We sell small display turntables and motorised toys, and we want one gear motor with a fixed USB lead to drive them all.
It is a right-angle "TT" gear motor, made for us under contract by a plastics moulder with a hand assembly line.

1. Volume is 300,000 a year. Aim for 1.30 dollars ex works, lead included.
2. It runs from a 5 V USB-A port and draws 0.25 A (1.25 W) in normal running. It turns one way whenever it is plugged in. The lead is at least 400 mm long.
3. The reduction is 220:1. The output gives 75 rpm unloaded, 59 rpm at 0.06 N m, and 0.29 N m at stall.
4. It uses the 130-size brushed motor we already buy: 16,500 rpm, about 2 mN m at stall, 20.1 mm round, 15.1 mm over two flats, 25.1 mm long. Its 2 mm shaft stands out 9 mm.
5. It takes our existing wheels: a 5.4 mm shaft with two flats 3.7 mm apart, ending 8.8 mm from the bracket face, with a 2 mm tapping screw in its end. A wheel carries 5 N and is pushed on by hand with up to 50 N.
6. It fits our existing bracket. Two M3 x 25 screws pass through the body, 17.5 mm apart and 20.5 mm behind the shaft axis. A 4.2 mm locating hole, 2.2 mm deep, lies 11.25 mm behind the axis. The body also needs a 2.6 mm hole for a tie, 13.4 mm ahead of the axis. The bracket leaves an 8 mm hole round the shaft and ends 26 mm behind the axis.
7. Without the lead it stays within 80 x 25 x 33 mm, shaft included. With the lead it weighs at most 55 g.
8. It is used indoors for hours at a time. Toys jam, so a stall of a few seconds must not break it.
9. The maker cuts no metal. Each assembly station is one person with an arm press, a screwdriver and a soldering iron.

**Design reasoning**

## What the motor leaves for the gears

The motor turns at 16,500 rpm, so 75 rpm needs 220:1. At stall the motor gives 2 mN m. To reach 0.29 N m the train must pass on 0.29 / (0.002 x 220) = 66 % of the torque. That figure decides the kind of gearing.

The load cases are:

- 0.06 N m running and 0.29 N m at a jam
- 5 N sideways at the middle of the wheel seat
- 50 N inward when a wheel is pushed on

## Turning the corner within 80 mm

| Choice | Taken | Weighed against it | Why the other loses |
|---|---|---|---|
| Right angle | Spur pinion on a crown gear | Worm, then two spur meshes | At about 45 % for the worm and 90 % per spur mesh, 36 % arrives: 0.16 N m at stall |
| Number of meshes | Four | Three | Steps of 6:1 put 42 teeth on the last wheel. At the full 25 mm width they are about module 0.49 and carry 28 N, against 33 N on module 0.7. For equal face width that is 1.2 times the root stress |
| Axles | Two, shared | Three in a row | Another 11.25 mm makes the unit 81.4 mm long |
| Gear material | Plastic | Brass | About 3 g of gears becomes 18 g and the unit 63 g; the maker cuts no metal |
| Case split | Two halves on the motor's axis | Tub and lid | The motor's neck becomes a closed tube, which needs a slide in the mould |

Four meshes at about 90 % each pass on 66 %, which is just enough if the 90 % holds. The tooth counts are 31/8, 36/9, 36/9 and 25/7, together 221.4:1.

The bracket already wants a 4 mm peg 11.25 mm behind the shaft. I put the second axle there and let its end sit inside the peg. A 9-tooth pinion and a 36-tooth wheel of module 0.5 have exactly that centre distance.

## Four gears stacked on two axles

The crown gear lies lowest. The first wheel passes 0.6 mm above its teeth. The second wheel passes between the motor pinion, with 0.3 mm of clearance, and the output wheel, with 0.5 mm. That leaves the second wheel a face of only 1.3 mm.

| Gear | Speed, unloaded | Torque at stall |
|---|---|---|
| Motor pinion | 16,500 rpm | 2 mN m |
| Crown | 4,260 rpm | 7 mN m |
| First compound | 1,065 rpm | 25 mN m |
| Second compound | 266 rpm | 90 mN m |
| Output | 74.5 rpm | 0.29 N m |

The last mesh carries 0.29 N m / 8.75 mm = 33 N, so it gets module 0.7, a 25 degree pressure angle and a 3.3 mm wheel. The second compound gear has both the narrowest spur wheel and the last pinion, so it alone is glass-filled nylon. Acetal and nylon alternate along the train, and no mesh runs like on like.

The crown mesh suits hand assembly. The motor pinion is a plain spur gear, 4.5 mm long against a crown face of 1.2 mm, so the motor's position along its axis is not critical. Its depth is. Two ribs in each half of the neck therefore grip the motor's flats, with 15.04 mm between them for a 15.1 mm can.

## A plastic shaft with a steel tail

The wheel seat and the output gear are one acetal moulding, because a flatted steel shaft would need cutting. At 0.29 N m, the 3.7 mm circle between the flats, less the screw hole, sees about 30 MPa in shear (16 x 290 / (π x 3.7³) = 29, plus 4 % for the hole).

The shaft's inner end also carries the first compound gear, so it can be only 2 mm thick. At stall the tooth forces and the wheel's 5 N can together bend it with about 65 N mm where it leaves the output gear. In a 2 mm round that is 65 / 0.785 = 83 MPa, which is above acetal's yield of about 65 MPa. A hardened steel pin is pressed in instead. The same 2 x 18 mm pin serves as the other axle.

The front journal is 5.5 mm in a 5.65 mm hole. The front wall alone would give 1.0 mm of bearing, so a ring on each side lengthens it to 2.45 mm. At stall, with the wheel load added, it takes at most 36 N. Over 5.5 x 2.15 mm, leaving out the lead-in, that is 3 MPa.

Inward thrust goes through the tail pin to the floor of its socket, and outward thrust goes to the inner ring. Neither clamps a gear.

## Holding the motor without metal

The neck covers 11.7 mm of the can, and the flats stop it from turning. It still has to be kept from backing out. A shell over the whole motor would enclose the part that gets hot, and a clamp would add screws. I use a soft strap: its ring goes over the motor's rear boss and its two eyes stretch over hooks on the case. It needs no tool.

## Pieces and how they are made

At 300,000 a year, injection moulds pay for every plastic piece. Keeping slides out of the case moulds and making the gears ready to use serve the cost aim.

| Piece | Material | Process | What that asks of the shape |
|---|---|---|---|
| Front and rear half | ABS | Injection moulded, no slide | Draft; a window under each hook, so that the core forms the lip |
| Motor pinion | Acetal | Injection moulded | Round bore, one gate on an end face |
| Crown gear | PA6 | Injection moulded | Three gates in wells |
| First compound gear | Acetal | Injection moulded | Thick wheel cored 0.7 mm, gates in the coring |
| Second compound gear | PA6-GF30 | Injection moulded | Three gates in wells |
| Output gear with shaft | Acetal | Injection moulded | Cored on both sides; seat drafted, to size at half length |
| Strap | PVC, 85 Shore A | Injection moulded, one slide | Strips without draft |
| Two axles, two screws, motor, lead, tie | Steel and mixed | Bought | Stock sizes |

The axle seats in each half are formed by pins of one core, so the centre distance holds from shot to shot.

## The lead

The bought lead is 500 mm long, with a moulded USB-A plug. Red runs from contact 1 and black from contact 4 to the motor's two tags, where they are soldered. The data contacts stay open. There is no board or switch, and as yet no fuse.

## Stacking the train from one side

1. Press one axle into the rear half and stand the other in its socket. Drop in the crown gear.
2. Press the pinion onto the motor shaft and lay the motor in the neck.
3. Slide on the first and second compound gears, turning each into mesh. The pinions have tapered ends for this.
4. Press the output gear onto its tail pin until the pin bottoms, with an anvil behind the socket.
5. Grease the train, close the case and drive two 2 x 14 mm screws.
6. Fit the strap, solder the lead, and coil and tie it.

For service, unhook the strap, take out the two screws and pull the case apart at the nose, where two pins are a press fit.

## Check against the brief

| Need | Verdict |
|---|---|
| 220:1 | Met: 221.4, 0.6 % over |
| 75 rpm; 59 rpm at 0.06 N m | Just missed on paper, and to be tested. 16,500 / 221.4 = 74.5 rpm, less what the train's own drag takes; 74.5 x (1 - 0.06 / 0.29) = 59 rpm, if the stall torque is reached. The buyer has to say what tolerance the speeds have |
| 0.29 N m at stall | To be tested. It rests on 90 % per mesh and on a port that gives 0.8 to 1 A; a 0.5 A port halves it, so the buyer must be asked for 1 A ports |
| 0.25 A running | To be tested. From 0.1 A unloaded and 0.8 to 1 A at stall, 0.06 N m draws 0.25 to 0.29 A; if it stays over, the buyer must allow it or pick another winding |
| 5 V USB lead of 400 mm, one direction | Met: 500 mm, wired straight to the motor |
| Existing motor | Met: the seat leaves 0.1 mm a side, and the ribs take up the play on the flats |
| No metal cutting, hand stations | Met: every metal piece is bought, and the steps need only a press with an anvil, a screwdriver and a soldering iron |
| Wheel seat | To be tested: 5.4 over 3.7 mm at half length, but 5.5 over 3.8 mm at its root, so the wheel is a press fit over the inner half; if 50 N won't seat it, the draft must shrink |
| Bracket | Met. The 4 mm peg and the 7.2 mm ring clear their holes, and the strap and its hooks, up to 1.7 mm proud of the front face, start 28 mm behind the shaft axis, past the bracket's end. The tie's 2.6 mm hole is 13.4 mm ahead of the shaft axis. The body's holes are 3.2 mm at the outer faces, as 3.0 mm would leave the M3 screws almost no play. The case screws stand 10.7 mm apart, which leaves 0.7 mm of wall between hole and screw head; at 12 mm apart it would be 0.2 mm |
| 5 N on the wheel | Met for strength: 3 MPa in the journal, stall included, against ABS's yield of about 40 MPa. Wear isn't shown |
| 50 N push | To be tested. The pin's 1.4 mm flat end presses on the ABS with 50 / 1.54 = 32 MPa, close to its limit; if it dents, the socket needs a steel disc |
| 80 x 25 x 33 mm | Met: 70.1 x 22.5 x 29.3 mm, over hooks and shaft |
| 55 g | Met: 48 g |
| Short stall | To be tested. Root stress is estimated at 62 MPa in the last pinion and 68 MPa in the second wheel |
| Lasting stall | Not met. The motor overheats, as only its winding and the port limit the current |
| Hours of running | To be tested. The motor's heat in the ABS neck, and the wear of the journal's hole and the gears, have still to be worked out |
| Cost | Not costed. Quotes and assembly time must be added up against 1.30 dollars. All-plastic gears, slide-free case moulds, one axle size and the strap serve it |

Two weak spots stay open. There is no clutch, so a hot unit or a sudden block has little margin in the teeth: the stress of a sudden stop in warm teeth, acetal ones too, must be worked out before release, and a clutch added if it is too high. The lead has no clamp, so a hard tug goes into the solder tags: the rear half needs one for the jacket, which isn't in the model yet.

The third is a hazard: a motor that stays blocked overheats and could burn someone, because only its winding and the port limit the current. Before release the supply needs a fuse or other cut-out that ends a lasting stall but not one of a few seconds; it adds to the cost and may take some of the stall torque. Its rating has still to be worked out, and tried on blocked motors. It must carry up to 0.29 A for hours in a warm unit, yet trip at 0.8 to 1 A, and at 0.5 A on a weak port, before the winding gets too hot. Its resistance counts too: at stall the motor and lead come to 5 to 6.3 ohms (5 V over 1 to 0.8 A), so each half ohm added takes 7 to 9 % of a torque that is only just enough. The model doesn't have the cut-out yet.

design.py (build123d, millimetres) builds the pieces and their assembly, and ends with product, the parts list, where each made piece names the folder of its shop programs. Its other words: bodies: what moves as one, the first standing still; joins: how the copies of a body hold; joints: a tree, each at 0 in the pose drawn; flexible: thin and springy; couples: gears, screws, belts and cables; cables: drawn only; order: each copy with the way it comes from, and how far; show: about six seconds of the product at work; in_place: wound, tied or threaded where it sits; yearly: how many are made in a year; spec: the ratings, loads, sizes and flows of such a product; drives: what moves each axis; tolerances: datums, sizes and fits that matter, by piece. Part 1 of 2:

FILE: design.py
"""TT gear motor, 220:1, 5 V, one output shaft, with a fixed USB-A lead."""
import math
from collections import namedtuple

from build123d import *


# ---- Gear train: 31/8 x 36/9 x 36/9 x 25/7 = 221.4. Levels are measured from the seam of the case toward the shaft's side.
Teeth = namedtuple("Teeth", "count module pressure_angle shift tip_d foot_d")  # at foot_d the flanks run into a full round root
MOTOR_PINION = Teeth(8, 0.5, 20, 0.45, 5.3, 3.55)
CROWN_TEETH = 31
PINION = Teeth(9, 0.5, 20, 0.4, 5.8, 3.95)  # both middle meshes; long tips keep a contact ratio of 1.2 with all play taken up
WHEEL = Teeth(36, 0.5, 20, -0.4, 18.8, 17.05)
LAST_PINION = Teeth(7, 0.7, 25, 0.2, 6.45, 4.1)  # coarse, for the 33 N of a stall
LAST_WHEEL = Teeth(25, 0.7, 25, -0.13, 18.8, 16.4)
BACKLASH = 0.1
TOOTH_LEAD, TOOTH_LEAD_SCALE = 0.3, 0.88  # the pinions' ends taper, so that the wheels slide into mesh
CENTRES = PINION.module * (PINION.count + WHEEL.count) / 2
CROWN_RATIO, SPUR_RATIO, LAST_RATIO = CROWN_TEETH / MOTOR_PINION.count, WHEEL.count / PINION.count, LAST_WHEEL.count / LAST_PINION.count
PIN_D, PIN_L, PIN_END_R = 2, 18, 0.3
PIN_LEVEL = -7.9  # both pins stand on the floors of their sockets; the tail pin's end is the shaft's thrust bearing
PIN_TOP = PIN_LEVEL + PIN_L
RUNNING_BORE, SOCKET_BORE = PIN_D + 0.08, PIN_D + 0.05
PRESS_FLATS, SOCKET_FLATS = PIN_D - 0.1, PIN_D - 0.08  # the axles' press seats in acetal and in ABS are hexagons, whose flats the steel crushes
FIT_BAND = 0.04  # plus or minus, on press seats and running bores
LEAD_IN, CORNER_R = 0.3, 0.4  # at the mouths of fits; in the inside corners of mouldings
END_PLAY = 0.2  # of the output shaft, of the first gear, and of crown and second gear together
HUB_D = 4  # of the crown and the second gear
CROWN_SEAT, CROWN_LEVEL, CROWN_DISC, CROWN_TOP = -5.2, -4.6, 1.2, 1.7
CROWN_IN_R, CROWN_OUT_R, CROWN_LAND = 7.5, 8.7, 0.1
CROWN_ROOT, CROWN_TIP = 1.7, 2.9  # over the disc's underside
FIRST_LEVEL, FIRST_FACE, FIRST_HUB_D = -1.1, 2.2, 6.6
SECOND_LEVEL, SECOND_FACE = 2.95, 1.3  # it clears the motor pinion by 0.3 and the output wheel by 0.5
OUTPUT_LEVEL, OUTPUT_FACE = 4.75, 3.3
RIM_D, CORING = 12, 0.7  # the thick wheels are cored inside their rims, and their gates lie in the coring
GATES, GATE_R, WELL_D, WELL_DEPTH = 3, 4.2, 2, 0.3  # the thin wheels' gates lie in wells
MOTOR_PINION_L = 4.5  # it is pressed flush with the end of the motor's shaft
MOTOR_PINION_BORE = 1.94  # round, so that the thin hub has no notch; a light press on the motor's 2 mm shaft

# ---- Output shaft: the TT wheel seat, 5.4 with two flats 3.7 apart
SHAFT_D, SHAFT_FLATS, SHAFT_OUT = 5.4, 3.7, 8.8
SHAFT_HOLE_D, SHAFT_HOLE_DEPTH = 1.6, 6.8  # for the wheel's 2 mm tapping screw
SHAFT_ANGLE = -45
JOURNAL_D, SHAFT_PLAY = 5.5, 0.15  # the seat is drafted from here, and has its size at half length

# ---- Case. The output axis is the origin, the motor lies toward -x.
CASE_L, CASE_W, CASE_T = 37, 22.5, 18.8
WALL, FRONT_WALL, REAR_WALL = 1.2, 1, 1.5  # the rear wall carries both axles and the shaft's inward thrust
DRAFT, FINE_DRAFT, SHUT_OFF = 1, 0.6, 3  # on walls; on bosses, holes and seats; where steel shuts on steel
NOSE_X = CASE_W / 2
SEAT_X = NOSE_X - CASE_L  # the motor's front face bears here
HALF_T = CASE_T / 2
REAR_FLOOR, FRONT_FLOOR = HALF_T - REAR_WALL, HALF_T - FRONT_WALL
NOSE_R, HEEL_R, EDGE_R = 4.5, 0.8, 0.6
NECK_L, NECK_D, NECK_T, NECK_EDGE_R, NECK_END_R = 11.7, 22.4, 17.4, 2, 0.4
NECK_X = SEAT_X - NECK_L
MOTOR_PLAY = 0.2
PAD_Y, PAD_W, PAD_GRIP = 5, 0.8, 0.03  # two ribs in each half grip the can's flats and hold the depth of the crown's mesh
TAB_L, TAB_W, TAB_T, TAB_R = 4.6, 5, 2.8, 0.6
TAB_HOLE_X, TAB_HOLE_D = 13.4, 2.6
MOUNT_X, MOUNT_PITCH, MOUNT_D, MOUNT_BOSS_D = -20.5, 17.5, 3.2, 5  # the TT bracket's two M3 holes
SCREW_X, SCREW_PITCH, SCREW_BOSS_D = -23, 10.7, 5.4
SCREW_D, SCREW_L, SCREW_LEAD, HEAD_D, HEAD_H = 2, 14, 0.64, 3.5, 1.3  # JIS B 1122
SCREW_CLEAR_D, SCREW_PILOT_D, COUNTERBORE_D, HEAD_SEAT = 2.2, 1.55, 3.8, 7.6
SCREW_PILOT_L = 7  # a pin from each side of the mould meets here
HEEL_PIN_X, HEEL_PIN_Y = -23.8, 9.2
NOSE_PIN_X, NOSE_PIN_Y = 8.5, 8.6
DOWEL_HOLE_D = 1.9
DOWEL_L, DOWEL_BOSS_D = 2.6, 3.8  # pins moulded on the rear half
DOWEL_GRIP, DOWEL_PLAY = 0.06, 0.2  # tight at the nose, which has no screw; free beside the screws
POST_Y, POST_D, DIMPLE_D, DIMPLE_DEPTH = 9.5, 2.4, 1.3, 2.5
PEG_D, PEG_H, PEG_DISH_D, PEG_DISH = 4, 2, 2.2, 0.1
RING_D, RING_H = 7.2, 0.6
THRUST_LEVEL = OUTPUT_LEVEL + OUTPUT_FACE - CORING + END_PLAY  # the ring goes on inside, and takes the shaft's outward thrust
SOCKET_BOSS_D = 4
RIB_T, RIB_H = 0.9, 2.2  # they carry the tail pin's boss when a wheel is pushed on
HOOK_X, HOOK_W, HOOK_POST, HOOK_LIP, HOOK_H, HOOK_GAP = -31.4, 4.7, 1.4, 1.0, 2.4, 1.2
WINDOW_L, WINDOW_W = 2.1, 5.6

# ---- Motor, size 130. Its front face is z = 0, the shaft points to +z, the flats face y.
CAN_D, CAN_FLATS, CAN_L, CAN_WALL, CAN_R = 20.1, 15.1, 20.1, 0.55, 1.2
BOSS_D, BOSS_H = 6.1, 1.6  # the 130 motor's front bearing boss
CAP_L, CAP_R, CAP_WALL = 5, 2.2, 0.9
CAP_BOSS_D, CAP_BOSS_H = 10, 2.4
MOTOR_L = CAN_L + CAP_L
GROOVE_W, GROOVE_DEPTH, CAN_TAB_L, CAN_SLIT = 3.6, 1.0, 2.1, 0.5
LANCE_PITCH, LANCE_W, LANCE_FROM, LANCE_TO, LANCE_DEPTH = 6.7, 1.5, -7, -14.6, 0.4
ROTOR_SHAFT_D, ROTOR_SHAFT_OUT, ROTOR_SHAFT_L, ROTOR_CHAMFER = 2, 9, 37.5, 0.2  # the 130 motor's shaft
BUSH_D, BUSH_L, BUSH_PLAY = 5, 2, 0.04
MAGNET_Z, MAGNET_L, MAGNET_BORE, MAGNET_GAP = -2.5, 12.5, 13.2, 9
SPRING_WIRE = 0.7
SPRING_PRELOAD = 0.3  # each leg is drawn this far into its magnet
ARMATURE_Z, ARMATURE_L, ARMATURE_D = -4.4, 8, 12.5
POLES, POLE_W, POLE_SHOE, POLE_SLOT, CORE_D = 3, 2, 0.9, 1.6, 4.4
INSULATOR_T, COIL_T, COIL_IN_R, COIL_OUT_R = 0.4, 1.4, 2.3, 4.7
SLEEVE_D, SLEEVE_L = 3.2, 3.6
COMMUTATOR_D, COMMUTATOR_L, SEGMENT_GAP = 3.8, 8.2, 0.45
COMMUTATOR_Z = ARMATURE_Z - ARMATURE_L - SLEEVE_L
GAP_ANGLE = math.degrees(2 * SEGMENT_GAP / COMMUTATOR_D)  # each gap is centred on a pole, so the timing is neutral
ROTOR_ANGLE = 30
VARISTOR_D, VARISTOR_T = 8, 0.6
WASHER_D, WASHER_T, ROTOR_PLAY = 4, 0.3, 0.1
REAR_BUSH_Z = COMMUTATOR_Z - COMMUTATOR_L - WASHER_T - ROTOR_PLAY - BUSH_L
BRUSH_Z, BRUSH_W, BRUSH_T, BRUSH_ROOT = -22.5, 2, 0.2, 3.1
BRUSH_PRELOAD = 0.1  # each leaf is drawn this far into the commutator
HOLDER_W, HOLDER_L, HOLDER_H = 8.4, 3.2, 0.7
TAG_TIP, TAG_EYE_X, TAG_EYE_D = 8.2, 7.2, 1.1  # solder tags, on the far flat
TAG_Y = -CAN_FLATS / 2 - BRUSH_T
SOLDER_D = 2.6

STRAP_T, STRAP_W, STRAP_RING_D, STRAP_HOLE_D = 1, 8.4, 16.2, 10.2
PADDLE_L, PADDLE_W, PADDLE_R = 8.2, 11.4, 0.8
EYE_L, EYE_W, STRAP_CORNER_R = 3.5, 5.4, 0.5
STRAP_PULL = 1  # the front leg is stretched this much, so its eye is drawn this far into the hook
STRAP_K = 0.5  # a soft strip bends about its middle
CAP_X = SEAT_X - MOTOR_L

# ---- Lead. The plug's origin is the front of its grip; it points to +x.
SHELL_W, SHELL_H, SHELL_T, SHELL_R, SHELL_OUT, SHELL_IN = 12, 4.5, 0.3, 0.6, 12, 6.8  # USB-A
LATCH_X, LATCH_PITCH, LATCH_L, LATCH_W, LATCH_R = 5.7, 6.4, 2.3, 2.9, 0.5
SEAM_W, SEAM_NOTCH = 0.12, 1.1
SEAM = [(-SHELL_IN, 0), (2.3, 0), (2.3, 0.9), (7.9, 0.9), (7.9, -0.3), (10.1, -0.3), (10.1, 0.7), (SHELL_OUT, 0.7)]
TONGUE_T, MOUTH_DEPTH = 1.85, 8.7  # USB-A
CONTACT_Y, CONTACT_W, CONTACT_T, CONTACT_TAIL = (-3.5, -1, 1, 3.5), 1, 0.25, 3  # USB-A contacts 1 to 4
GRIP_L, GRIP_W, GRIP_T, GRIP_TAPER, GRIP_EDGE = 14.2, 15, 7, 5.3, 0.7
PANEL_L, PANEL_W, PANEL_DEPTH = 11.2, 11.4, 0.4  # the thumb's recess, on the side away from the seam
BOOT_L, BOOT_ROOT_D, BOOT_END_D = 10.5, 6.4, 5.6
BOOT_SLOTS, BOOT_SLOT_W, BOOT_CORE_D, BOOT_SPINE = (2.4, 4.8), 1.2, 3.8, 1.2
PLUG_L = GRIP_L + GRIP_TAPER + BOOT_L
CABLE_D, CORE_WIRE_D = 2.7, 1
PLUG_AT, PLUG_YAW, PLUG_PITCH, PLUG_LEAN = (-5.9, -50, 8.7), -27, 1, 70
HANK = [  # the cable's way from the plug to the end of its jacket, five times through the tie
    (-38.3, -31.6, 9.4), (-44, -28.6, 11.1), (-49.7, -26.2, 14.8), (-55, -23.9, 19.1), (-60.9, -20.6, 21.9), (-65.9, -15.7, 21.3),
    (-68, -10.4, 17.2), (-66, -7.2, 10.6), (-60.2, -7.5, 5.9), (-52.2, -11.6, 4.7), (-45.2, -18.8, 4.4),
    (-38.8, -27.6, 5.1), (-32.9, -34.1, 4.4), (-27.5, -42.2, 5), (-21.9, -51.6, 6), (-15.7, -57.1, 5.4), (-10.4, -63.4, 5.7),
    (-8.7, -70.4, 9.3), (-11.9, -75, 15), (-18.6, -74.6, 19.2), (-26.7, -67.8, 19.2), (-31.9, -44.4, 8.7),
    (-40.1, -33.5, 7.7), (-51.4, -30, 13.7), (-60.6, -27.1, 18.6), (-65.3, -21, 19.5),
    (-65.6, -14.4, 17.4), (-61.9, -10.2, 13.4), (-55, -10.7, 8.4), (-47.2, -20, 5.9),
    (-40.4, -31, 5.4), (-36.3, -39.9, 3.5), (-31.2, -52.9, 2.8), (-23.8, -66, 3.6), (-14.3, -72.4, 3.5), (-6.3, -70.5, 3.6),
    (-1, -61.7, 2.1), (0.4, -50.2, 1.5), (-4.3, -42.2, 4.4), (-15.7, -36.8, 5.8), (-28.5, -33, 6.6),
    (-37.9, -28.5, 7.8), (-45.1, -22.1, 9.6), (-51.7, -14.5, 10.7), (-55.9, -7.9, 11.7), (-59.2, -0.6, 12.8)]
RED_WAY = [(-59, -1.1, 13.2), (-58.7, 1.8, 14.1), (-55.2, 6, 15), (-51.4, 8.3, 16.4)]
BLACK_WAY = [(-58.8, -1.1, 12.2), (-58.5, 2.2, 12.2), (-55.4, 6, 9.2), (-51.6, 8.3, 5.8)]
TIE_AT, TIE_YAW, TIE_PITCH = (-39.4, -30.6, 6.6), -42, 15
TIE_BORE, TIE_W, TIE_T, TIE_END_D = 9, 2, 0.8, 1.7
TIE_ENDS = [(-1.8, 5.7, -5.7), (-3.3, 4.7, -5.4), (-5, 2.1, -5.5), (-5.1, -3.2, -5.1), (-3.9, -4.1, -4.3),
            (-2.3, -2.8, -3.3), (0.5, -1, -4.2), (4.4, -2, -5.6), (6.9, -4.7, -5.5), (8.8, -9.3, -4.1)]

ON_BASE = (Align.CENTER, Align.CENTER, Align.MIN)
ON_TOP = (Align.CENTER, Align.CENTER, Align.MAX)


def tan(degrees):
    return math.tan(math.radians(degrees))


def polar(radius, angle):
    return radius * math.cos(angle), radius * math.sin(angle)


def pair(x, y, z=0):
    """Two places, one on each side of the middle plane."""
    return (x, y, z), (x, -y, z)


def flatted(d, flats):
    """A circle with two flats that face y."""
    with BuildSketch() as outline:
        Circle(d / 2)
        Rectangle(2 * d, flats, mode=Mode.INTERSECT)
    return outline.sketch


def boss(d, height):
    """A round boss with its free end on z = 0, d across there and drafted toward its root."""
    with BuildPart(mode=Mode.PRIVATE) as cone:
        Cone(d / 2, d / 2 + height * tan(FINE_DRAFT), height, align=ON_BASE)
    return cone.part


def bore(d, low, high, lead_low=0, lead_high=0, opens=0):
    """The room of a round hole along z, with a lead-in at either mouth. opens: 1 if it is drafted and widens upward from d, -1 if downward."""
    grow = (high - low) * tan(FINE_DRAFT)
    r_low, r_high = d / 2 + grow * (opens < 0), d / 2 + grow * (opens > 0)
    wall = [(r_low + lead_low, low), (r_low, low + lead_low), (r_high, high - lead_high), (r_high + lead_high, high)]
    with BuildPart(mode=Mode.PRIVATE) as room:
        with BuildSketch(Plane.XZ):
            Polygon((0, low), *dict.fromkeys(wall), (0, high), align=None)
        revolve(axis=Axis.Z)
    return room.part


def press_seat(depth, flats=PRESS_FLATS):
    """The room of a hexagonal seat for a 2 mm pin, with a lead-in at its mouth on z = 0."""
    with BuildPart(mode=Mode.PRIVATE) as room:
        with BuildSketch():
            RegularPolygon(flats / 2, 6, major_radius=False)
        extrude(amount=depth)
        Cone(PIN_D / 2 + LEAD_IN, PIN_D / 2 - LEAD_IN, 2 * LEAD_IN, align=ON_BASE)
    return room.part


# ---------------------------------------------------------------- gears; each has its wheel's underside on z = 0
def base_radius(teeth):
    return teeth.module * teeth.count / 2 * math.cos(math.radians(teeth.pressure_angle))


def flank_angle(teeth, radius):
    """The pressure angle at this radius. Inside the base circle the flank is radial."""
    return math.acos(min(1, base_radius(teeth) / radius))


def half_tooth_angle(teeth, radius):
    """Half the angle that an involute tooth takes up at this radius."""
    alpha, local = math.radians(teeth.pressure_angle), flank_angle(teeth, radius)
    thickness = teeth.module * (math.pi / 2 + 2 * teeth.shift * math.tan(alpha)) - BACKLASH / 2
    return thickness / (teeth.module * teeth.count) + (math.tan(alpha) - alpha) - (math.tan(local) - local)


def root_radius(teeth):
    """The bottom of the arc that joins two flanks at a tangent."""
    foot_r = teeth.foot_d / 2
    gap = math.pi / teeth.count - half_tooth_angle(teeth, foot_r)
    lean = gap + flank_angle(teeth, foot_r)
    return foot_r * (math.cos(gap) - math.sin(gap) * (1 - math.sin(lean)) / math.cos(lean))


def toothed(teeth, gap_at=None):
    """A spur gear's outline. One tooth points along +x, or else a gap points at the angle given."""
    base_r, foot_r, tip_r = base_radius(teeth), teeth.foot_d / 2, teeth.tip_d / 2
    start_r = max(base_r, foot_r)
    radii = [start_r + (tip_r - start_r) * (k / 4) ** 1.5 for k in range(5)]
    flank = [(r, half_tooth_angle(teeth, r)) for r in radii]
    foot, step = flank[0][1], 2 * math.pi / teeth.count
    first = 0 if gap_at is None else math.radians(gap_at) + step / 2
    with BuildSketch() as outline:
        with BuildLine():
            for at in (first + k * step for k in range(teeth.count)):
                for side in (-1, 1):
                    Spline(*[polar(r, at + side * half) for r, half in flank])
                    if foot_r < base_r:
                        Line(polar(foot_r, at + side * foot), polar(base_r, at + side * foot))
                RadiusArc(polar(tip_r, at - flank[-1][1]), polar(tip_r, at + flank[-1][1]), -tip_r)
                ThreePointArc(polar(foot_r, at + foot), polar(root_radius(teeth), at + step / 2), polar(foot_r, at + step - foot))
        make_face()
    return outline.sketch


def pinion_on_wheel(teeth, height):
    """A compound gear's pinion, with its free end tapered."""
    outline = toothed(teeth)
    with BuildPart(mode=Mode.PRIVATE) as pinion:
        extrude(outline, height - TOOTH_LEAD)
        end = Pos(0, 0, height) * scale(outline, TOOTH_LEAD_SCALE, about=(0, 0, 0), mode=Mode.PRIVATE)
        loft([Pos(0, 0, height - TOOTH_LEAD) * outline, end], ruled=True)
    return pinion.part


def coring(hub_d=0):
    """The room that is cored out of a wheel's side, from z = 0 upward, between its rim and a hub."""
    with BuildPart(mode=Mode.PRIVATE) as room:
        Cylinder(RIM_D / 2, CORING, align=ON_BASE)
        if hub_d:
            Hole(hub_d / 2)
        fillet(room.edges().group_by(Axis.Z)[-1], LEAD_IN)
    return room.part


def gate_wells():
    """The rooms of the dimples in which the pin gates tear off."""
    with BuildPart(mode=Mode.PRIVATE) as wells:
        with PolarLocations(GATE_R, GATES):
            Cone(WELL_D / 2 + WELL_DEPTH, WELL_D / 2, WELL_DEPTH, align=ON_BASE)
    return wells.part.solids()


def crown_section(radius):
    """The corners of a face gear's tooth at this radius: the rack that rolls on the motor pinion there."""
    rolling_r = radius / CROWN_RATIO
    slope = math.tan(flank_angle(MOTOR_PINION, rolling_r))
    half = rolling_r * (math.pi / MOTOR_PINION.count - half_tooth_angle(MOTOR_PINION, rolling_r)) - BACKLASH / 2
    root, tip = (half + (-CROWN_LEVEL - z - rolling_r) * slope for z in (CROWN_ROOT, CROWN_TIP))
    return (-root, CROWN_ROOT), (root, CROWN_ROOT), (tip, CROWN_TIP), (-tip, CROWN_TIP)


def make_motor_pinion():
    with BuildPart() as pinion:
        extrude(toothed(MOTOR_PINION), MOTOR_PINION_L)
        add(bore(MOTOR_PINION_BORE, 0, MOTOR_PINION_L, LEAD_IN / 2, LEAD_IN / 2), mode=Mode.SUBTRACT)
    return pinion.part


def make_crown_gear():
    hub, height = CROWN_LEVEL - CROWN_SEAT, CROWN_TOP - CROWN_LEVEL
    with BuildPart() as tooth:
        for radius in (CROWN_IN_R, (CROWN_IN_R + CROWN_OUT_R) / 2, CROWN_OUT_R):
            with BuildSketch(Plane.YZ.offset(radius)):
                Polygon(*crown_section(radius), align=None)
        loft()
    with BuildPart() as gear:
        Cylinder(CROWN_OUT_R + CROWN_LAND, CROWN_ROOT, align=ON_BASE)
        with Locations((0, 0, CROWN_DISC)):
            Cylinder(CROWN_IN_R - CROWN_LAND, CROWN_ROOT, align=ON_BASE, mode=Mode.SUBTRACT)
        fillet(gear.edges().filter_by(GeomType.CIRCLE).group_by(Axis.Z)[1], LEAD_IN)
        Cylinder(HUB_D / 2, hub, align=ON_TOP)
        fillet(gear.edges(Select.LAST).filter_by(GeomType.CIRCLE).group_by(Axis.Z)[-1], LEAD_IN)
        Cylinder(PINION.tip_d / 2 + CROWN_LAND, CROWN_TIP, align=ON_BASE)  # the pinion's teeth start above the crown's
        with PolarLocations(0, CROWN_TEETH):
            add(tooth.part)
        add(pinion_on_wheel(PINION, height))  # its end carries the second gear
        add([bore(RUNNING_BORE, -hub, height, LEAD_IN), *gate_wells()], mode=Mode.SUBTRACT)
    return gear.part


def make_first_gear():
    height = OUTPUT_LEVEL + CORING - END_PLAY - FIRST_LEVEL  # the pinion ends in the output wheel's coring
    with BuildPart() as gear:
        extrude(toothed(WHEEL, gap_at=0), FIRST_FACE)
        add(pinion_on_wheel(PINION, height))
        add([bore(RUNNING_BORE, 0, height, LEAD_IN), coring(FIRST_HUB_D)], mode=Mode.SUBTRACT)
    return gear.part


def make_second_gear():
    hub, height = SECOND_LEVEL - CROWN_TOP, FRONT_FLOOR - END_PLAY - SECOND_LEVEL
    with BuildPart() as gear:
        extrude(toothed(WHEEL, gap_at=0), SECOND_FACE)
        Cylinder(HUB_D / 2, hub, align=ON_TOP)
        fillet(gear.edges(Select.LAST).filter_by(GeomType.CIRCLE).group_by(Axis.Z)[-1], CORNER_R)
        add(pinion_on_wheel(LAST_PINION, height))
        add([bore(RUNNING_BORE, -hub, height, LEAD_IN), *gate_wells()], mode=Mode.SUBTRACT)
    return gear.part


def tail_seat():
    """The room of the tail pin in the output gear, which is pressed on until the pin bottoms."""
    return Pos(0, 0, CORING) * press_seat(PIN_TOP - OUTPUT_LEVEL - CORING)


def make_output_gear():
    journal, height = HALF_T + RING_H - OUTPUT_LEVEL, HALF_T + SHAFT_OUT - OUTPUT_LEVEL
    with BuildPart() as gear:
        extrude(toothed(LAST_WHEEL, gap_at=180 - SHAFT_ANGLE), OUTPUT_FACE)
        Cylinder(JOURNAL_D / 2, journal, align=ON_BASE)
        add([coring(), Pos(0, 0, OUTPUT_FACE) * Rot(180, 0, 0) * coring(JOURNAL_D)], mode=Mode.SUBTRACT)
        extrude(Pos(0, 0, journal) * flatted(JOURNAL_D, SHAFT_FLATS + JOURNAL_D - SHAFT_D), height - journal, taper=FINE_DRAFT)
        chamfer(gear.edges().group_by(Axis.Z)[-1], LEAD_IN)
        add([bore(SHAFT_HOLE_D, height - SHAFT_HOLE_DEPTH, height, opens=1), tail_seat()], mode=Mode.SUBTRACT)
    return gear.part


def make_pin():
    with BuildPart() as pin:
        Cylinder(PIN_D / 2, PIN_L, align=ON_BASE)
        fillet(pin.edges().filter_by(GeomType.CIRCLE), PIN_END_R)
    return pin.part


# ---------------------------------------------------------------- case; each half has its seam on z = 0
def case_outline(inset):
    with BuildSketch() as outline:
        with Locations((NOSE_X - CASE_L / 2, 0)):
            Rectangle(CASE_L - 2 * inset, CASE_W - 2 * inset)
        fillet(outline.vertices().group_by(Axis.X)[-1], NOSE_R - inset)
        if inset < HEEL_R:
            fillet(outline.vertices().group_by(Axis.X)[0], HEEL_R - inset)
    return outline.sketch


def neck_end():
    """The leaning plane in which the neck ends, and on which the mould shuts."""
    return Plane((NECK_X, 0, 0), z_dir=(1, 0, -tan(SHUT_OFF)))


def cradle():
    """The room of the motor's can and of its front boss."""
    with BuildPart(mode=Mode.PRIVATE) as room:
        extrude(Plane.YZ.offset(NECK_X - WALL) * flatted(CAN_D + MOTOR_PLAY, CAN_FLATS + MOTOR_PLAY), NECK_L + 2 * WALL)
        split(bisect_by=Plane((SEAT_X, 0, CAN_FLATS / 2 - CAN_R), z_dir=(-1, 0, -tan(FINE_DRAFT))))
        with Locations(*pair(NECK_X, PAD_Y, CAN_FLATS / 2 - PAD_GRIP)):
            Box(2 * (NECK_L + WALL), PAD_W, WALL, align=ON_BASE, mode=Mode.SUBTRACT)
        with BuildSketch(Plane.YZ.offset(SEAT_X)):
            Circle((BOSS_D + MOTOR_PLAY / 2) / 2)
        extrude(amount=1.5 * WALL)
        split(bisect_by=neck_end())
    return room.part


def hook_window():
    """The room of the core's finger, which passes through the neck and forms the underside of the hook's lip."""
    top = NECK_T / 2 + HOOK_GAP
    with BuildPart(mode=Mode.PRIVATE) as room:
        with BuildSketch(Plane.XY.offset(CAN_FLATS / 2)):
            with Locations((HOOK_X + WINDOW_L / 2, 0)):
                Rectangle(WINDOW_L, WINDOW_W)
        extrude(amount=top - CAN_FLATS / 2, taper=SHUT_OFF)
    return room.part


def gear_room(floor):
    """The inside of a half, between the bosses that both halves have."""
    with BuildPart(mode=Mode.PRIVATE) as room:
        extrude(case_outline(WALL), floor, taper=DRAFT)
        for x, y, d in ((MOUNT_X, MOUNT_PITCH / 2, MOUNT_BOSS_D), (SCREW_X, SCREW_PITCH / 2, SCREW_BOSS_D), (HEEL_PIN_X, HEEL_PIN_Y, DOWEL_BOSS_D),
                        (NOSE_PIN_X, NOSE_PIN_Y, DOWEL_BOSS_D), (-CENTRES / 2, POST_Y, POST_D)):
            with Locations(*pair(x, y)):
                add(boss(d, floor), mode=Mode.SUBTRACT)
        fillet(room.edges().filter_by_position(Axis.Z, WALL, floor - WALL).filter_by(lambda edge: edge.length > floor - WALL), CORNER_R)
        fillet(room.faces().sort_by(Axis.Z)[-1].edges(), LEAD_IN)
    return room.part


def case_half(floor):
    """What the halves share: box, neck, hook, nose tab, bosses and mounting holes."""
    neck_top = NECK_T / 2
    with BuildPart() as neck:
        with BuildSketch(Plane.YZ.offset(NECK_X - WALL)) as section:
            add(flatted(NECK_D, NECK_T))
            fillet(section.vertices().group_by(Axis.Y)[-1], NECK_EDGE_R)
            split(bisect_by=Plane.ZX)
        extrude(amount=NECK_L + 2 * WALL)
        split(bisect_by=neck_end())
        fillet(neck.faces().sort_by(Axis.X)[0].edges().filter_by(lambda edge: edge.center().Z > NECK_END_R), NECK_END_R)
    with BuildPart() as hook:
        with BuildSketch(Plane.XY.offset(neck_top)):
            with Locations((HOOK_X + (HOOK_LIP - HOOK_POST) / 2, 0)):
                Rectangle(HOOK_POST + HOOK_LIP, HOOK_W)
        extrude(amount=HOOK_H, taper=DRAFT)
        fillet(hook.edges().group_by(Axis.Z)[-1].sort_by(Axis.X)[0], HOOK_GAP)  # the strap rides over this
        fillet(hook.edges().group_by(Axis.Z)[-1].sort_by(Axis.X)[-1], LEAD_IN)
    with BuildPart(mode=Mode.PRIVATE) as half:
        extrude(case_outline(0), HALF_T, taper=DRAFT)
        fillet(half.faces().sort_by(Axis.Z)[-1].edges(), EDGE_R)
        add([neck.part, hook.part])
        with BuildSketch() as tab:
            with Locations((NOSE_X + (TAB_L - WALL) / 2, 0)):
                Rectangle(TAB_L + WALL, TAB_W)
            fillet(tab.vertices().group_by(Axis.X)[-1], TAB_R)
        extrude(amount=TAB_T / 2, taper=DRAFT)
        add([gear_room(floor), cradle(), hook_window()], mode=Mode.SUBTRACT)
        with Locations(*pair(-CENTRES / 2, POST_Y, HALF_T)):
            Hole(DIMPLE_D / 2, DIMPLE_DEPTH)
        with Locations((TAB_HOLE_X, 0)):
            Hole(TAB_HOLE_D / 2)
        with Locations(*pair(MOUNT_X, MOUNT_PITCH / 2)):
            add(bore(MOUNT_D, 0, HALF_T, opens=-1), mode=Mode.SUBTRACT)
    return half.part


def shaft_bearing():
    return bore(JOURNAL_D + SHAFT_PLAY, THRUST_LEVEL, HALF_T + RING_H, LEAD_IN)


def peg_socket():
    """The room of the gear pin's front end, inside the peg"""
    return Pos(-CENTRES, 0) * bore(SOCKET_BORE, FRONT_FLOOR, PIN_TOP + END_PLAY, LEAD_IN)


def dowel_seats():
    """The rooms of the rear half's four pins."""
    return [Pos(p) * bore(DOWEL_HOLE_D, 0, DOWEL_L, LEAD_IN) for p in pair(NOSE_PIN_X, NOSE_PIN_Y) + pair(HEEL_PIN_X, HEEL_PIN_Y)]


def make_front_half():
    with BuildPart() as half:
        add(case_half(FRONT_FLOOR))
        with Locations((0, 0, HALF_T)):
            Cone(RING_D / 2, RING_D / 2 - LEAD_IN / 2, RING_H, align=ON_BASE)
        with Locations((0, 0, THRUST_LEVEL)):
            Cone(RING_D / 2 + LEAD_IN, RING_D / 2 + 2 * LEAD_IN, FRONT_FLOOR - THRUST_LEVEL, align=ON_BASE)
        with Locations((-CENTRES, 0, HALF_T)):
            Cone(PEG_D / 2, PEG_D / 2 - PEG_H * tan(DRAFT), PEG_H, align=ON_BASE)
        fillet(half.edges().group_by(Axis.Z)[-1], LEAD_IN)
        with Locations((-CENTRES, 0, HALF_T + PEG_H)):
            Cone(PEG_DISH_D / 2 - PEG_DISH, PEG_DISH_D / 2, PEG_DISH, align=ON_TOP, mode=Mode.SUBTRACT)
        add([shaft_bearing(), peg_socket()], mode=Mode.SUBTRACT)
        with Locations(*pair(SCREW_X, SCREW_PITCH / 2)):
            add([bore(SCREW_CLEAR_D, 0, HEAD_SEAT, opens=-1), bore(COUNTERBORE_D, HEAD_SEAT, HALF_T, opens=1)], mode=Mode.SUBTRACT)
        add(dowel_seats(), mode=Mode.SUBTRACT)
        with Locations(*pair(NOSE_PIN_X, NOSE_PIN_Y), *pair(HEEL_PIN_X, HEEL_PIN_Y)):
            add(bore(DOWEL_HOLE_D, DOWEL_L, HALF_T, opens=1), mode=Mode.SUBTRACT)
    return half.part


def crush_pin():
    """A pin that hangs from z = 0. Its four lands are crushed by the hole; the flats between them take what they shed."""
    with BuildPart(mode=Mode.PRIVATE) as pin:
        Cylinder((DOWEL_HOLE_D + DOWEL_GRIP) / 2, DOWEL_L, align=ON_TOP)
        chamfer(pin.edges().group_by(Axis.Z)[0], LEAD_IN)
        Box(DOWEL_HOLE_D - DOWEL_PLAY, DOWEL_HOLE_D - DOWEL_PLAY, DOWEL_L, align=ON_TOP, mode=Mode.INTERSECT)
    return pin.part


def make_rear_half():
    with BuildPart() as half:
        add(case_half(REAR_FLOOR))
        for x, level in ((-CENTRES, CROWN_SEAT), (0, FIRST_LEVEL)):  # seats of the crown and of the first gear
            with Locations((x, 0, -level)):
                add(boss(SOCKET_BOSS_D, REAR_FLOOR + level))
            fillet(half.edges(Select.LAST).group_by(Axis.Z)[-1], CORNER_R)
        with BuildSketch(Plane.XY.offset(REAR_FLOOR - RIB_H)):
            Rectangle(RIB_T, CASE_W - WALL)
            Rectangle(2 * NOSE_X - WALL, RIB_T)
        extrude(amount=RIB_H, taper=-FINE_DRAFT)
        with Locations((-CENTRES, 0, -CROWN_SEAT)):
            add(press_seat(CROWN_SEAT - PIN_LEVEL, flats=SOCKET_FLATS), mode=Mode.SUBTRACT)
        add(bore(RUNNING_BORE, -FIRST_LEVEL, -PIN_LEVEL, LEAD_IN), mode=Mode.SUBTRACT)
        with Locations(*pair(HEEL_PIN_X, HEEL_PIN_Y)):
            Cylinder((DOWEL_HOLE_D - DOWEL_PLAY) / 2, DOWEL_L, align=ON_TOP)
        chamfer(half.edges().group_by(Axis.Z)[0], LEAD_IN)
        with Locations(*pair(NOSE_PIN_X, NOSE_PIN_Y)):
            add(crush_pin())
        with Locations(*pair(SCREW_X, SCREW_PITCH / 2)):
            add([bore(SCREW_PILOT_D, 0, SCREW_PILOT_L, LEAD_IN, opens=-1), bore(SCREW_PILOT_D, SCREW_PILOT_L, HALF_T, opens=1)], mode=Mode.SUBTRACT)
        with Locations(*pair(NOSE_PIN_X, NOSE_PIN_Y), *pair(HEEL_PIN_X, HEEL_PIN_Y)):  # cored behind the pins
            add(bore(DOWEL_HOLE_D, DOWEL_L, HALF_T, opens=1), mode=Mode.SUBTRACT)
    return half.part


def make_screw():
    with BuildPart() as screw:
        Cylinder(HEAD_D / 2, HEAD_H, align=ON_BASE)
        fillet(screw.edges().group_by(Axis.Z)[-1], 0.6 * HEAD_H)
        with BuildSketch(Plane.XY.offset(HEAD_H)):  # cross recess
            Rectangle(0.65 * HEAD_D, 0.2 * HEAD_D)
            Rectangle(0.2 * HEAD_D, 0.65 * HEAD_D)
        extrude(amount=-0.7 * HEAD_H, taper=12, mode=Mode.SUBTRACT)
        Cylinder(SCREW_D / 2, SCREW_L, align=ON_TOP)
        chamfer(screw.edges().group_by(Axis.Z)[0], SCREW_D / 5)
    return screw.part


# ---------------------------------------------------------------- strap, in the coordinates of the case
STRAP_FLAT = CAN_FLATS / 2 - CAP_R  # the ring lies flat on the cap this far to each side
NECK_EDGE_X = NECK_X + NECK_T / 2 * tan(SHUT_OFF) + NECK_END_R
LEG_RADII = {1: CAP_R, -1: CAP_R + HOLDER_H}  # the front leg lies on the cap's corner, the rear one on the brush holder


def leg_way(side):
    """A leg runs taut from its bend to the neck's edge: the angle at which it rises there, and the length of that straight."""
    radius = LEG_RADII[side]
    run, rise = NECK_EDGE_X - CAP_X - radius, NECK_T / 2 - STRAP_T - STRAP_FLAT
    straight = math.sqrt(run**2 + rise**2 - (radius - STRAP_T) ** 2)
    return math.atan2(rise, run) - math.atan2(radius - STRAP_T, straight), straight


def leg_length(side):
    """Along the strip, from the ring's centre to where the leg lies on the neck."""
    slope, straight = leg_way(side)
    return STRAP_FLAT + (math.pi / 2 - slope) * (LEG_RADII[side] + STRAP_K * STRAP_T) + straight + slope * (1 + STRAP_K) * STRAP_T


def leg_line(side):
    """The inner face of a leg toward +z, seen from its edge: from the ring's centre to the gear case."""
    radius, (slope, _) = LEG_RADII[side], leg_way(side)
    knee = Vector(CAP_X + radius, STRAP_FLAT) + polar(radius, math.pi / 2 + slope)
    edge = Vector(NECK_EDGE_X, NECK_T / 2 - STRAP_T) + polar(STRAP_T, math.pi / 2 + slope)
    with BuildLine(mode=Mode.PRIVATE) as inner:
        Line((CAP_X, 0), (CAP_X, STRAP_FLAT))
        RadiusArc((CAP_X, STRAP_FLAT), knee, radius)
        Line(knee, edge)
        RadiusArc(edge, (NECK_EDGE_X, NECK_T / 2), STRAP_T)
        Line((NECK_EDGE_X, NECK_T / 2), (SEAT_X, NECK_T / 2))
    return inner.line


def strap_leg(side):
    """Half of the strap, toward +z. Both legs are equally long, so it goes on either way round; the way over the brush holder stretches the rear one a little more."""
    short = leg_length(side) - leg_length(1)
    with BuildPart(mode=Mode.PRIVATE) as leg:
        with BuildSketch(Plane.XZ):
            with BuildLine():
                add(leg_line(side))
                offset(amount=STRAP_T, side=Side.LEFT)
            make_face()
        extrude(amount=STRAP_RING_D, both=True)
        with BuildSketch(Plane.YZ.offset(CAP_X - STRAP_T)) as ring:
            Circle(STRAP_RING_D / 2)
            Rectangle(STRAP_W, 2 * CASE_T)
            fillet(ring.vertices().filter_by_position(Axis.Y, -STRAP_RING_D / 2, STRAP_RING_D / 2).filter_by(lambda corner: abs(corner.X) < STRAP_W / 2 + STRAP_T), STRAP_CORNER_R)
            Circle(STRAP_HOLE_D / 2, mode=Mode.SUBTRACT)
        head = extrude(amount=CAP_L, mode=Mode.PRIVATE)
        with BuildSketch() as tail:
            with Locations((NECK_X + PADDLE_L / 2 - short, 0)):
                RectangleRounded(PADDLE_L, PADDLE_W, PADDLE_R)
            with Locations((CAP_X + CAP_L - STRAP_T, 0)):
                Rectangle(MOTOR_L - NECK_L, STRAP_W, align=(Align.MIN, Align.CENTER))
            with Locations((HOOK_X - STRAP_PULL - EYE_L / 2 - short, 0)):
                RectangleRounded(EYE_L, EYE_W, STRAP_CORNER_R, mode=Mode.SUBTRACT)
        add(head + extrude(amount=CASE_T, mode=Mode.PRIVATE), mode=Mode.INTERSECT)
    return leg.part


def make_strap():
    with BuildPart() as strap:
        add([strap_leg(1), Rot(180, 0, 0) * strap_leg(-1)])
    return strap.part


# ---------------------------------------------------------------- motor, bought as one unit
def can_section(inset):
    return flatted(CAN_D - 2 * inset, CAN_FLATS - 2 * inset)


def make_motor_can():
    tab_z = -CAN_L + CAN_TAB_L
    with BuildPart() as can:
        extrude(can_section(0), -CAN_L)
        fillet(can.edges().group_by(Axis.Z)[-1], CAN_R)
        Cylinder(BOSS_D / 2, BOSS_H, align=ON_BASE)
        extrude(Pos(0, 0, -CAN_WALL) * can_section(CAN_WALL), -CAN_L, mode=Mode.SUBTRACT)
        fillet(can.faces().filter_by(Plane.XY).filter_by_position(Axis.Z, -CAN_R, -CAN_WALL / 2).edges(), CAN_R - CAN_WALL)
        Hole(BUSH_D / 2)
        with BuildSketch(Plane.XZ.offset(CAN_WALL - CAN_FLATS / 2)) as lances:  # they stop the magnets
            with Locations((-LANCE_PITCH / 2, (LANCE_FROM + LANCE_TO) / 2), (LANCE_PITCH / 2, (LANCE_FROM + LANCE_TO) / 2)):
                Rectangle(MAGNET_GAP - LANCE_PITCH, LANCE_FROM - LANCE_TO + CAN_WALL)
        extrude(amount=LANCE_DEPTH)
        with BuildSketch(Plane.XZ.offset(-CAN_FLATS / 2)):
            for x in (-LANCE_PITCH / 2, LANCE_PITCH / 2):
                Polygon((x - LANCE_W / 5, LANCE_TO), (x + LANCE_W / 5, LANCE_TO), (x + LANCE_W / 2, LANCE_TO + 2 * LANCE_W), (x + LANCE_W / 2, LANCE_FROM),
                        (x - LANCE_W / 2, LANCE_FROM), (x - LANCE_W / 2, LANCE_TO + 2 * LANCE_W), align=None)
        extrude(amount=LANCE_DEPTH, mode=Mode.SUBTRACT)
        with BuildSketch(Plane.YZ):  # two slits free a tab on each round side
            with Locations((0, -CAN_L)):
                Rectangle(GROOVE_W, 2 * CAN_TAB_L)
            with Locations((0, tab_z)):
                Rectangle(GROOVE_W - 2 * CAN_SLIT, CAN_TAB_L, mode=Mode.SUBTRACT)
        extrude(amount=CAN_D, both=True, mode=Mode.SUBTRACT)
        with PolarLocations(CAN_D / 2 - GROOVE_DEPTH, 2), Locations((0, 0, tab_z - CAN_TAB_L / 2)):  # the tabs, bent over the cap
            Box(GROOVE_DEPTH - CAN_WALL / 2, GROOVE_W - 2 * CAN_SLIT, CAN_WALL, align=(Align.MIN, Align.CENTER, Align.MIN))
    return can.part


def make_motor_cap():
    with BuildPart() as cap:
        extrude(Pos(0, 0, -CAN_L) * can_section(0), -CAP_L)
        fillet(cap.edges().group_by(Axis.Z)[0], CAP_R)
        with Locations((0, 0, -MOTOR_L)):
            Cylinder(CAP_BOSS_D / 2, CAP_BOSS_H, align=ON_TOP)
        fillet(cap.edges().group_by(Axis.Z)[0], LEAD_IN)
        extrude(Pos(0, 0, -CAN_L) * can_section(CAN_WALL), CAN_TAB_L + CAN_WALL)
        extrude(Pos(0, 0, CAP_WALL - MOTOR_L) * can_section(CAP_WALL + GROOVE_DEPTH), MOTOR_L, mode=Mode.SUBTRACT)
        with BuildSketch(Plane.YZ):  # brush holder, rounded toward the cap's face
            with Locations((-CAN_FLATS / 2, BRUSH_Z)):
                Rectangle(2 * HOLDER_H, HOLDER_L)
            RectangleRounded(CAN_FLATS + 2 * HOLDER_H, 2 * MOTOR_L, CAP_R + HOLDER_H, mode=Mode.INTERSECT)
        extrude(amount=HOLDER_W / 2, both=True)
        with PolarLocations(CAN_D / 2 - GROOVE_DEPTH, 2), Locations((0, 0, -CAN_L + CAN_TAB_L / 2 + CAN_WALL)):
            Box(CAN_D, GROOVE_W, MOTOR_L, align=(Align.MIN, Align.CENTER, Align.MAX), mode=Mode.SUBTRACT)
        add(bore(BUSH_D, REAR_BUSH_Z, -CAN_L), mode=Mode.SUBTRACT)
        Hole(ROTOR_SHAFT_D / 2 + LEAD_IN, MOTOR_L + CAP_BOSS_H)
        with Locations((0, 0, BRUSH_Z)):
            add([make_motor_brush(), Rot(0, 180, 0) * make_motor_brush()], mode=Mode.SUBTRACT)
    return cap.part


def make_motor_bush():
    with BuildPart() as bush:
        Cylinder(BUSH_D / 2, BUSH_L, align=ON_BASE)
        Hole((ROTOR_SHAFT_D + BUSH_PLAY) / 2)
    return bush.part


def make_motor_magnet():
    with BuildPart() as magnet:
        with BuildSketch(Plane.XY.offset(MAGNET_Z)):
            add(can_section(CAN_WALL))
            Circle(MAGNET_BORE / 2, mode=Mode.SUBTRACT)
            split(bisect_by=Plane.YZ.offset(MAGNET_GAP / 2))
        extrude(amount=-MAGNET_L)
    return magnet.part


def make_magnet_spring():
    leg = (MAGNET_GAP - SPRING_WIRE) / 2 + SPRING_PRELOAD
    with BuildPart() as spring:
        with BuildLine(Plane.XZ) as wire:
            FilletPolyline((-leg, MAGNET_Z - MAGNET_L), (-leg, MAGNET_Z - 1), (leg, MAGNET_Z - 1), (leg, MAGNET_Z - MAGNET_L), radius=0.8 * leg)
        with BuildSketch(Plane(wire.line @ 0, z_dir=wire.line % 0)):
            Circle(SPRING_WIRE / 2)
        sweep()
    return spring.part


def make_motor_brush():
    """A leaf that presses on the commutator, and runs out through the cap as a solder tag."""
    touch = COMMUTATOR_D / 2 + BRUSH_T / 2 - BRUSH_PRELOAD
    with BuildPart() as brush:
        with BuildSketch():
            with BuildLine():
                FilletPolyline((touch, touch), (touch, -touch), (BRUSH_ROOT, TAG_Y + BRUSH_ROOT), (BRUSH_ROOT, TAG_Y), (TAG_TIP, TAG_Y), radius=2 * BRUSH_T)
                offset(amount=BRUSH_T / 2)
            make_face()
        extrude(amount=BRUSH_W / 2, both=True)
        with BuildSketch(Plane.XZ), Locations((TAG_EYE_X, 0)):
            Circle(TAG_EYE_D / 2)
        extrude(amount=CAN_D, mode=Mode.SUBTRACT)
    return brush.part


def make_rotor_shaft():
    with BuildPart() as shaft:
        with Locations((0, 0, ROTOR_SHAFT_OUT)):
            Cylinder(ROTOR_SHAFT_D / 2, ROTOR_SHAFT_L, align=ON_TOP)
        chamfer(shaft.edges().filter_by(GeomType.CIRCLE), ROTOR_CHAMFER)
    return shaft.part


def lamination():
    with BuildSketch() as outline:
        Circle(ARMATURE_D / 2)
        Circle(ARMATURE_D / 2 - POLE_SHOE, mode=Mode.SUBTRACT)
        with PolarLocations(ARMATURE_D / 2, POLES, start_angle=180 / POLES):
            Rectangle(ARMATURE_D / 2, POLE_SLOT, mode=Mode.SUBTRACT)
        with PolarLocations(0, POLES):
            Rectangle((ARMATURE_D - POLE_SHOE) / 2, POLE_W, align=(Align.MIN, Align.CENTER))
        Circle(CORE_D / 2)
        Circle(ROTOR_SHAFT_D / 2, mode=Mode.SUBTRACT)
    return outline.sketch


def make_rotor_stack():
    with BuildPart() as stack:
        extrude(Pos(0, 0, ARMATURE_Z) * lamination(), -ARMATURE_L)
    return stack.part


def make_rotor_insulator():
    with BuildPart() as insulator:
        Cylinder(SLEEVE_D / 2, SLEEVE_L, align=ON_BASE)
        extrude(lamination(), INSULATOR_T)
        Hole(ROTOR_SHAFT_D / 2)
    return insulator.part


def make_rotor_coil():
    length = ARMATURE_L + 2 * INSULATOR_T
    with BuildPart() as coil:
        with BuildSketch(Plane.YZ.offset(COIL_IN_R)), Locations((0, ARMATURE_Z - ARMATURE_L / 2)):
            RectangleRounded(POLE_W + 2 * COIL_T, length + 2 * COIL_T, COIL_T)
            Rectangle(POLE_W, length, mode=Mode.SUBTRACT)
        extrude(amount=COIL_OUT_R - COIL_IN_R)
    return coil.part


def make_commutator_hub():
    with BuildPart() as hub:
        with Locations((0, 0, COMMUTATOR_Z)):
            Cylinder(SLEEVE_D / 2, COMMUTATOR_L, align=ON_TOP)
            Cylinder(BUSH_D / 2, VARISTOR_T, align=ON_TOP)
            Hole(ROTOR_SHAFT_D / 2)
    return hub.part


def make_commutator_segment():
    with BuildPart() as segment:
        with BuildSketch(Plane.XZ):
            with Locations((SLEEVE_D / 2, COMMUTATOR_Z - VARISTOR_T)):
                Rectangle((COMMUTATOR_D - SLEEVE_D) / 2, COMMUTATOR_L - VARISTOR_T, align=(Align.MIN, Align.MAX))
                Rectangle((VARISTOR_D - SLEEVE_D) / 2, BRUSH_T, align=(Align.MIN, Align.MAX))  # riser
        revolve(axis=Axis.Z, revolution_arc=360 / POLES - GAP_ANGLE)
    return segment.part


def make_motor_varistor():
    with BuildPart() as ring:
        with Locations((0, 0, COMMUTATOR_Z)):
            Cylinder(VARISTOR_D / 2, VARISTOR_T, align=ON_TOP)
            Hole(BUSH_D / 2)
    return ring.part


def make_thrust_washer():
    with BuildPart() as washer:
        Cylinder(WASHER_D / 2, WASHER_T, align=ON_BASE)
        Hole(ROTOR_SHAFT_D / 2)
    return washer.part


# ---------------------------------------------------------------- lead, bought with its plug moulded on
def shell_section(inset):
    with BuildSketch() as section:
        RectangleRounded(SHELL_W - 2 * inset, SHELL_H - 2 * inset, SHELL_R - inset)
    return Plane.YZ.offset(-SHELL_IN) * section.sketch


def make_plug_shell():
    with BuildPart() as shell:
        extrude(shell_section(0), SHELL_IN + SHELL_OUT)
        extrude(shell_section(SHELL_T), SHELL_IN + SHELL_OUT, mode=Mode.SUBTRACT)
        with BuildSketch(), Locations(*pair(LATCH_X, LATCH_PITCH / 2)):
            RectangleRounded(LATCH_L, LATCH_W, LATCH_R)
        extrude(amount=SHELL_H, both=True, mode=Mode.SUBTRACT)
        with BuildSketch():  # the interlocking seam
            for (x0, y0), (x1, y1) in zip(SEAM, SEAM[1:]):
                with Locations(((x0 + x1) / 2, (y0 + y1) / 2)):
                    Rectangle(abs(x1 - x0) + SEAM_W, abs(y1 - y0) + SEAM_W)
            with Locations((0, SEAM_NOTCH / 2)):  # notch at the grip
                Rectangle(SEAM_NOTCH, SEAM_NOTCH)
        extrude(amount=SHELL_H, mode=Mode.SUBTRACT)
    return shell.part


def make_plug_contact():
    with BuildPart() as contact:
        with Locations((-SHELL_IN - CONTACT_TAIL, 0, SHELL_H / 2 - SHELL_T - TONGUE_T)):
            Box(CONTACT_TAIL + SHELL_IN + SHELL_OUT - 1, CONTACT_W, CONTACT_T, align=(Align.MIN, Align.CENTER, Align.MIN))
    return contact.part

def make_plug_insulator():
    with BuildPart() as insulator:
        extrude(shell_section(SHELL_T), SHELL_IN + SHELL_OUT - SHELL_T)
        with Locations((SHELL_OUT, 0, SHELL_H / 2 - SHELL_T - TONGUE_T)):
            Box(2 * MOUTH_DEPTH, SHELL_W, SHELL_H, align=ON_TOP, mode=Mode.SUBTRACT)
        with Locations(*[(0, y) for y in CONTACT_Y]):
            add(make_plug_contact(), mode=Mode.SUBTRACT)
    return insulator.part


def make_plug_grip():
    heel = -GRIP_L - GRIP_TAPER
    side = [(0, GRIP_W / 2), (-GRIP_L, GRIP_W / 2), (heel, BOOT_ROOT_D / 2)]
    with BuildPart() as grip:
        with BuildSketch():
            Polygon(*side, *[(x, -y) for x, y in reversed(side)], align=None)
        extrude(amount=GRIP_T / 2, both=True)
        fillet(grip.edges(), GRIP_EDGE)
        with BuildSketch(Plane.XY.offset(-GRIP_T / 2)), Locations((-GRIP_L / 2, 0)):
            RectangleRounded(PANEL_L, PANEL_W, GRIP_EDGE)
        extrude(amount=PANEL_DEPTH, mode=Mode.SUBTRACT)
        with Locations(Plane.YZ.offset(-PLUG_L)):  # strain relief
            Cone(BOOT_END_D / 2, BOOT_ROOT_D / 2, BOOT_L + GRIP_EDGE, align=ON_BASE)
        fillet(grip.edges().group_by(Axis.X)[0], GRIP_EDGE)
        with BuildSketch(*[Plane.YZ.offset(x - PLUG_L) for x in BOOT_SLOTS]):
            Circle(BOOT_ROOT_D)
            Circle(BOOT_CORE_D / 2, mode=Mode.SUBTRACT)
            Rectangle(BOOT_SPINE, 3 * BOOT_ROOT_D, mode=Mode.SUBTRACT)
        extrude(amount=BOOT_SLOT_W, mode=Mode.SUBTRACT)
        extrude(shell_section(0), SHELL_IN, mode=Mode.SUBTRACT)
        with Locations((-SHELL_IN, 0)):  # room of the solder joints
            Box(GRIP_L - SHELL_IN, SHELL_W - CABLE_D, CABLE_D, align=(Align.MAX, Align.CENTER, Align.CENTER), mode=Mode.SUBTRACT)
        with BuildSketch(Plane.YZ.offset(-GRIP_L)):
            Circle(CABLE_D / 2)
        extrude(amount=GRIP_L - PLUG_L, mode=Mode.SUBTRACT)
    return grip.part


def make_twist_tie():
    with BuildPart() as tie:
        with BuildSketch(Plane.XZ), Locations((TIE_BORE / 2 + TIE_T / 2, 0)):
            SlotOverall(TIE_W, TIE_T, rotation=90)
        band = revolve(axis=Axis.Z, mode=Mode.PRIVATE)
        add(Rot(0, 0, TIE_YAW) * Rot(0, 90 + TIE_PITCH, 0) * band)
        with BuildLine() as ends:
            Spline(*TIE_ENDS)
        with BuildSketch(Plane(ends.line @ 0, z_dir=ends.line % 0)):
            Circle(TIE_END_D / 2)
        sweep()
    return tie.part


def make_solder_bead():
    with BuildPart() as bead:
        Sphere(SOLDER_D / 2)
        split(bisect_by=Plane.XZ.offset(BRUSH_T / 2))
        with BuildSketch(Plane.XZ):  # it fills the tag's eye
            Circle(TAG_EYE_D / 2)
        extrude(amount=BRUSH_T / 2, both=True)
    return bead.part


# ---------------------------------------------------------------- places
AXIS_Z = CASE_W / 2
CASE = Location((0, 0, AXIS_Z), (90, 0, 0))
MOTOR = CASE * Plane.YZ.offset(SEAT_X).location
PLUG = Pos(PLUG_AT) * Rot(0, 0, PLUG_YAW) * Rot(0, PLUG_PITCH, 0) * Rot(PLUG_LEAN, 0, 0)
TURNED_OVER = Rot(0, 180, 0)
TERMINALS = [MOTOR * Pos(0, 0, BRUSH_Z) * turn for turn in (Rot(0, 0, 0), TURNED_OVER)]  # plus above, minus below
POLE_PLACES = [MOTOR * Rot(0, 0, ROTOR_ANGLE + k * 360 / POLES) for k in range(POLES)]


def at(place, x=0, y=0, z=0):
    return [round(v, 3) for v in (place * Pos(x, y, z)).position]


def laid(points):
    """A cable's points on the frame, each with the direction that halves the turn there."""
    points = [Vector(*p) for p in points]
    legs = [(b - a).normalized() for a, b in zip(points, points[1:])]
    return [["frame", list(p), list((a + b).normalized())] for p, a, b in zip(points, legs[:1] + legs, legs + legs[-1:])]


def plug_core(y):
    """A core inside the plug, from the tail of the contact at y into the jacket."""
    tail, level = -SHELL_IN - CONTACT_TAIL, SHELL_H / 2 - SHELL_T - TONGUE_T - CORE_WIRE_D / 2
    inside = math.copysign(CORE_WIRE_D / 2, y)
    return [at(PLUG, tail + CONTACT_TAIL / 3, y, level), at(PLUG, -GRIP_L, inside), at(PLUG, -GRIP_L - GRIP_TAPER, inside)]


def terminal(k):
    return at(TERMINALS[k], TAG_EYE_X, TAG_Y - (BRUSH_T + CORE_WIRE_D) / 2)


if __name__ == "__main__":
    pin, screw, bush, magnet, brush = make_pin(), make_screw(), make_motor_bush(), make_motor_magnet(), make_motor_brush()
    coil, segment, insulator, washer = make_rotor_coil(), make_commutator_segment(), make_rotor_insulator(), make_thrust_washer()
    contact, bead = make_plug_contact(), make_solder_bead()
    assembly = Compound(children=[
        CASE * Rot(180, 0, 0) * make_rear_half(),  # Rear half-1
        CASE * make_front_half(),  # Front half-1
        *[CASE * Pos(p) * screw for p in pair(SCREW_X, SCREW_PITCH / 2, HEAD_SEAT)],  # Case screw
        CASE * make_strap(),  # Motor strap-1
        CASE * Pos(-CENTRES, 0, PIN_LEVEL) * pin,  # Gear pin-1
        CASE * Pos(0, 0, PIN_LEVEL) * pin,  # Gear pin-2
        MOTOR * Pos(0, 0, ROTOR_SHAFT_OUT - MOTOR_PINION_L) * Rot(0, 0, -90) * make_motor_pinion(),  # Motor pinion-1
        CASE * Pos(-CENTRES, 0, CROWN_LEVEL) * make_crown_gear(),  # Crown gear-1
        CASE * Pos(0, 0, FIRST_LEVEL) * Rot(0, 0, 180) * make_first_gear(),  # First compound gear-1
        CASE * Pos(-CENTRES, 0, SECOND_LEVEL) * make_second_gear(),  # Second compound gear-1
        CASE * Pos(0, 0, OUTPUT_LEVEL) * Rot(0, 0, SHAFT_ANGLE) * make_output_gear(),  # Output gear-1
        MOTOR * make_motor_can(),  # Motor can-1
        MOTOR * make_motor_cap(),  # Motor end cap-1
        *[MOTOR * Pos(0, 0, z) * bush for z in (BOSS_H - BUSH_L, REAR_BUSH_Z)],  # Motor bush
        *[MOTOR * Rot(0, 0, turn) * magnet for turn in (0, 180)],  # Motor magnet
        MOTOR * Pos(0, CAN_WALL + SPRING_WIRE / 2 - CAN_FLATS / 2) * make_magnet_spring(),  # Magnet spring-1
        *[place * brush for place in TERMINALS],  # Motor brush terminal
        MOTOR * make_rotor_shaft(),  # Rotor shaft-1
        POLE_PLACES[0] * make_rotor_stack(),  # Rotor stack-1
        POLE_PLACES[0] * Pos(0, 0, ARMATURE_Z) * insulator,  # Rotor insulator-1
        POLE_PLACES[0] * Pos(0, 0, ARMATURE_Z - ARMATURE_L) * Rot(180, 0, 0) * insulator,  # Rotor insulator-2
        *[place * coil for place in POLE_PLACES],  # Rotor coil
        MOTOR * make_commutator_hub(),  # Commutator hub-1
        *[place * Rot(0, 0, GAP_ANGLE / 2) * segment for place in POLE_PLACES],  # Commutator segment
        MOTOR * make_motor_varistor(),  # Ring varistor-1
        *[MOTOR * Pos(0, 0, z) * washer for z in (ARMATURE_Z + SLEEVE_L, COMMUTATOR_Z - COMMUTATOR_L - WASHER_T)],  # Rotor washer
        *[place * Pos(TAG_EYE_X, TAG_Y) * bead for place in TERMINALS],  # Solder bead
        PLUG * make_plug_grip(),  # USB plug grip-1
        PLUG * make_plug_shell(),  # USB plug shell-1
        PLUG * make_plug_insulator(),  # USB plug insulator-1
        *[PLUG * Pos(0, y) * contact for y in CONTACT_Y],  # USB plug contact
        Pos(TIE_AT) * make_twist_tie(),  # Twist tie-1
    ])


def copies(name, count):
    return [f"{name}-{k + 1}" for k in range(count)]


def bought(unit, material, finish, grams):
    return {"bought": unit, "material": material, "finish": finish, "grams": grams}
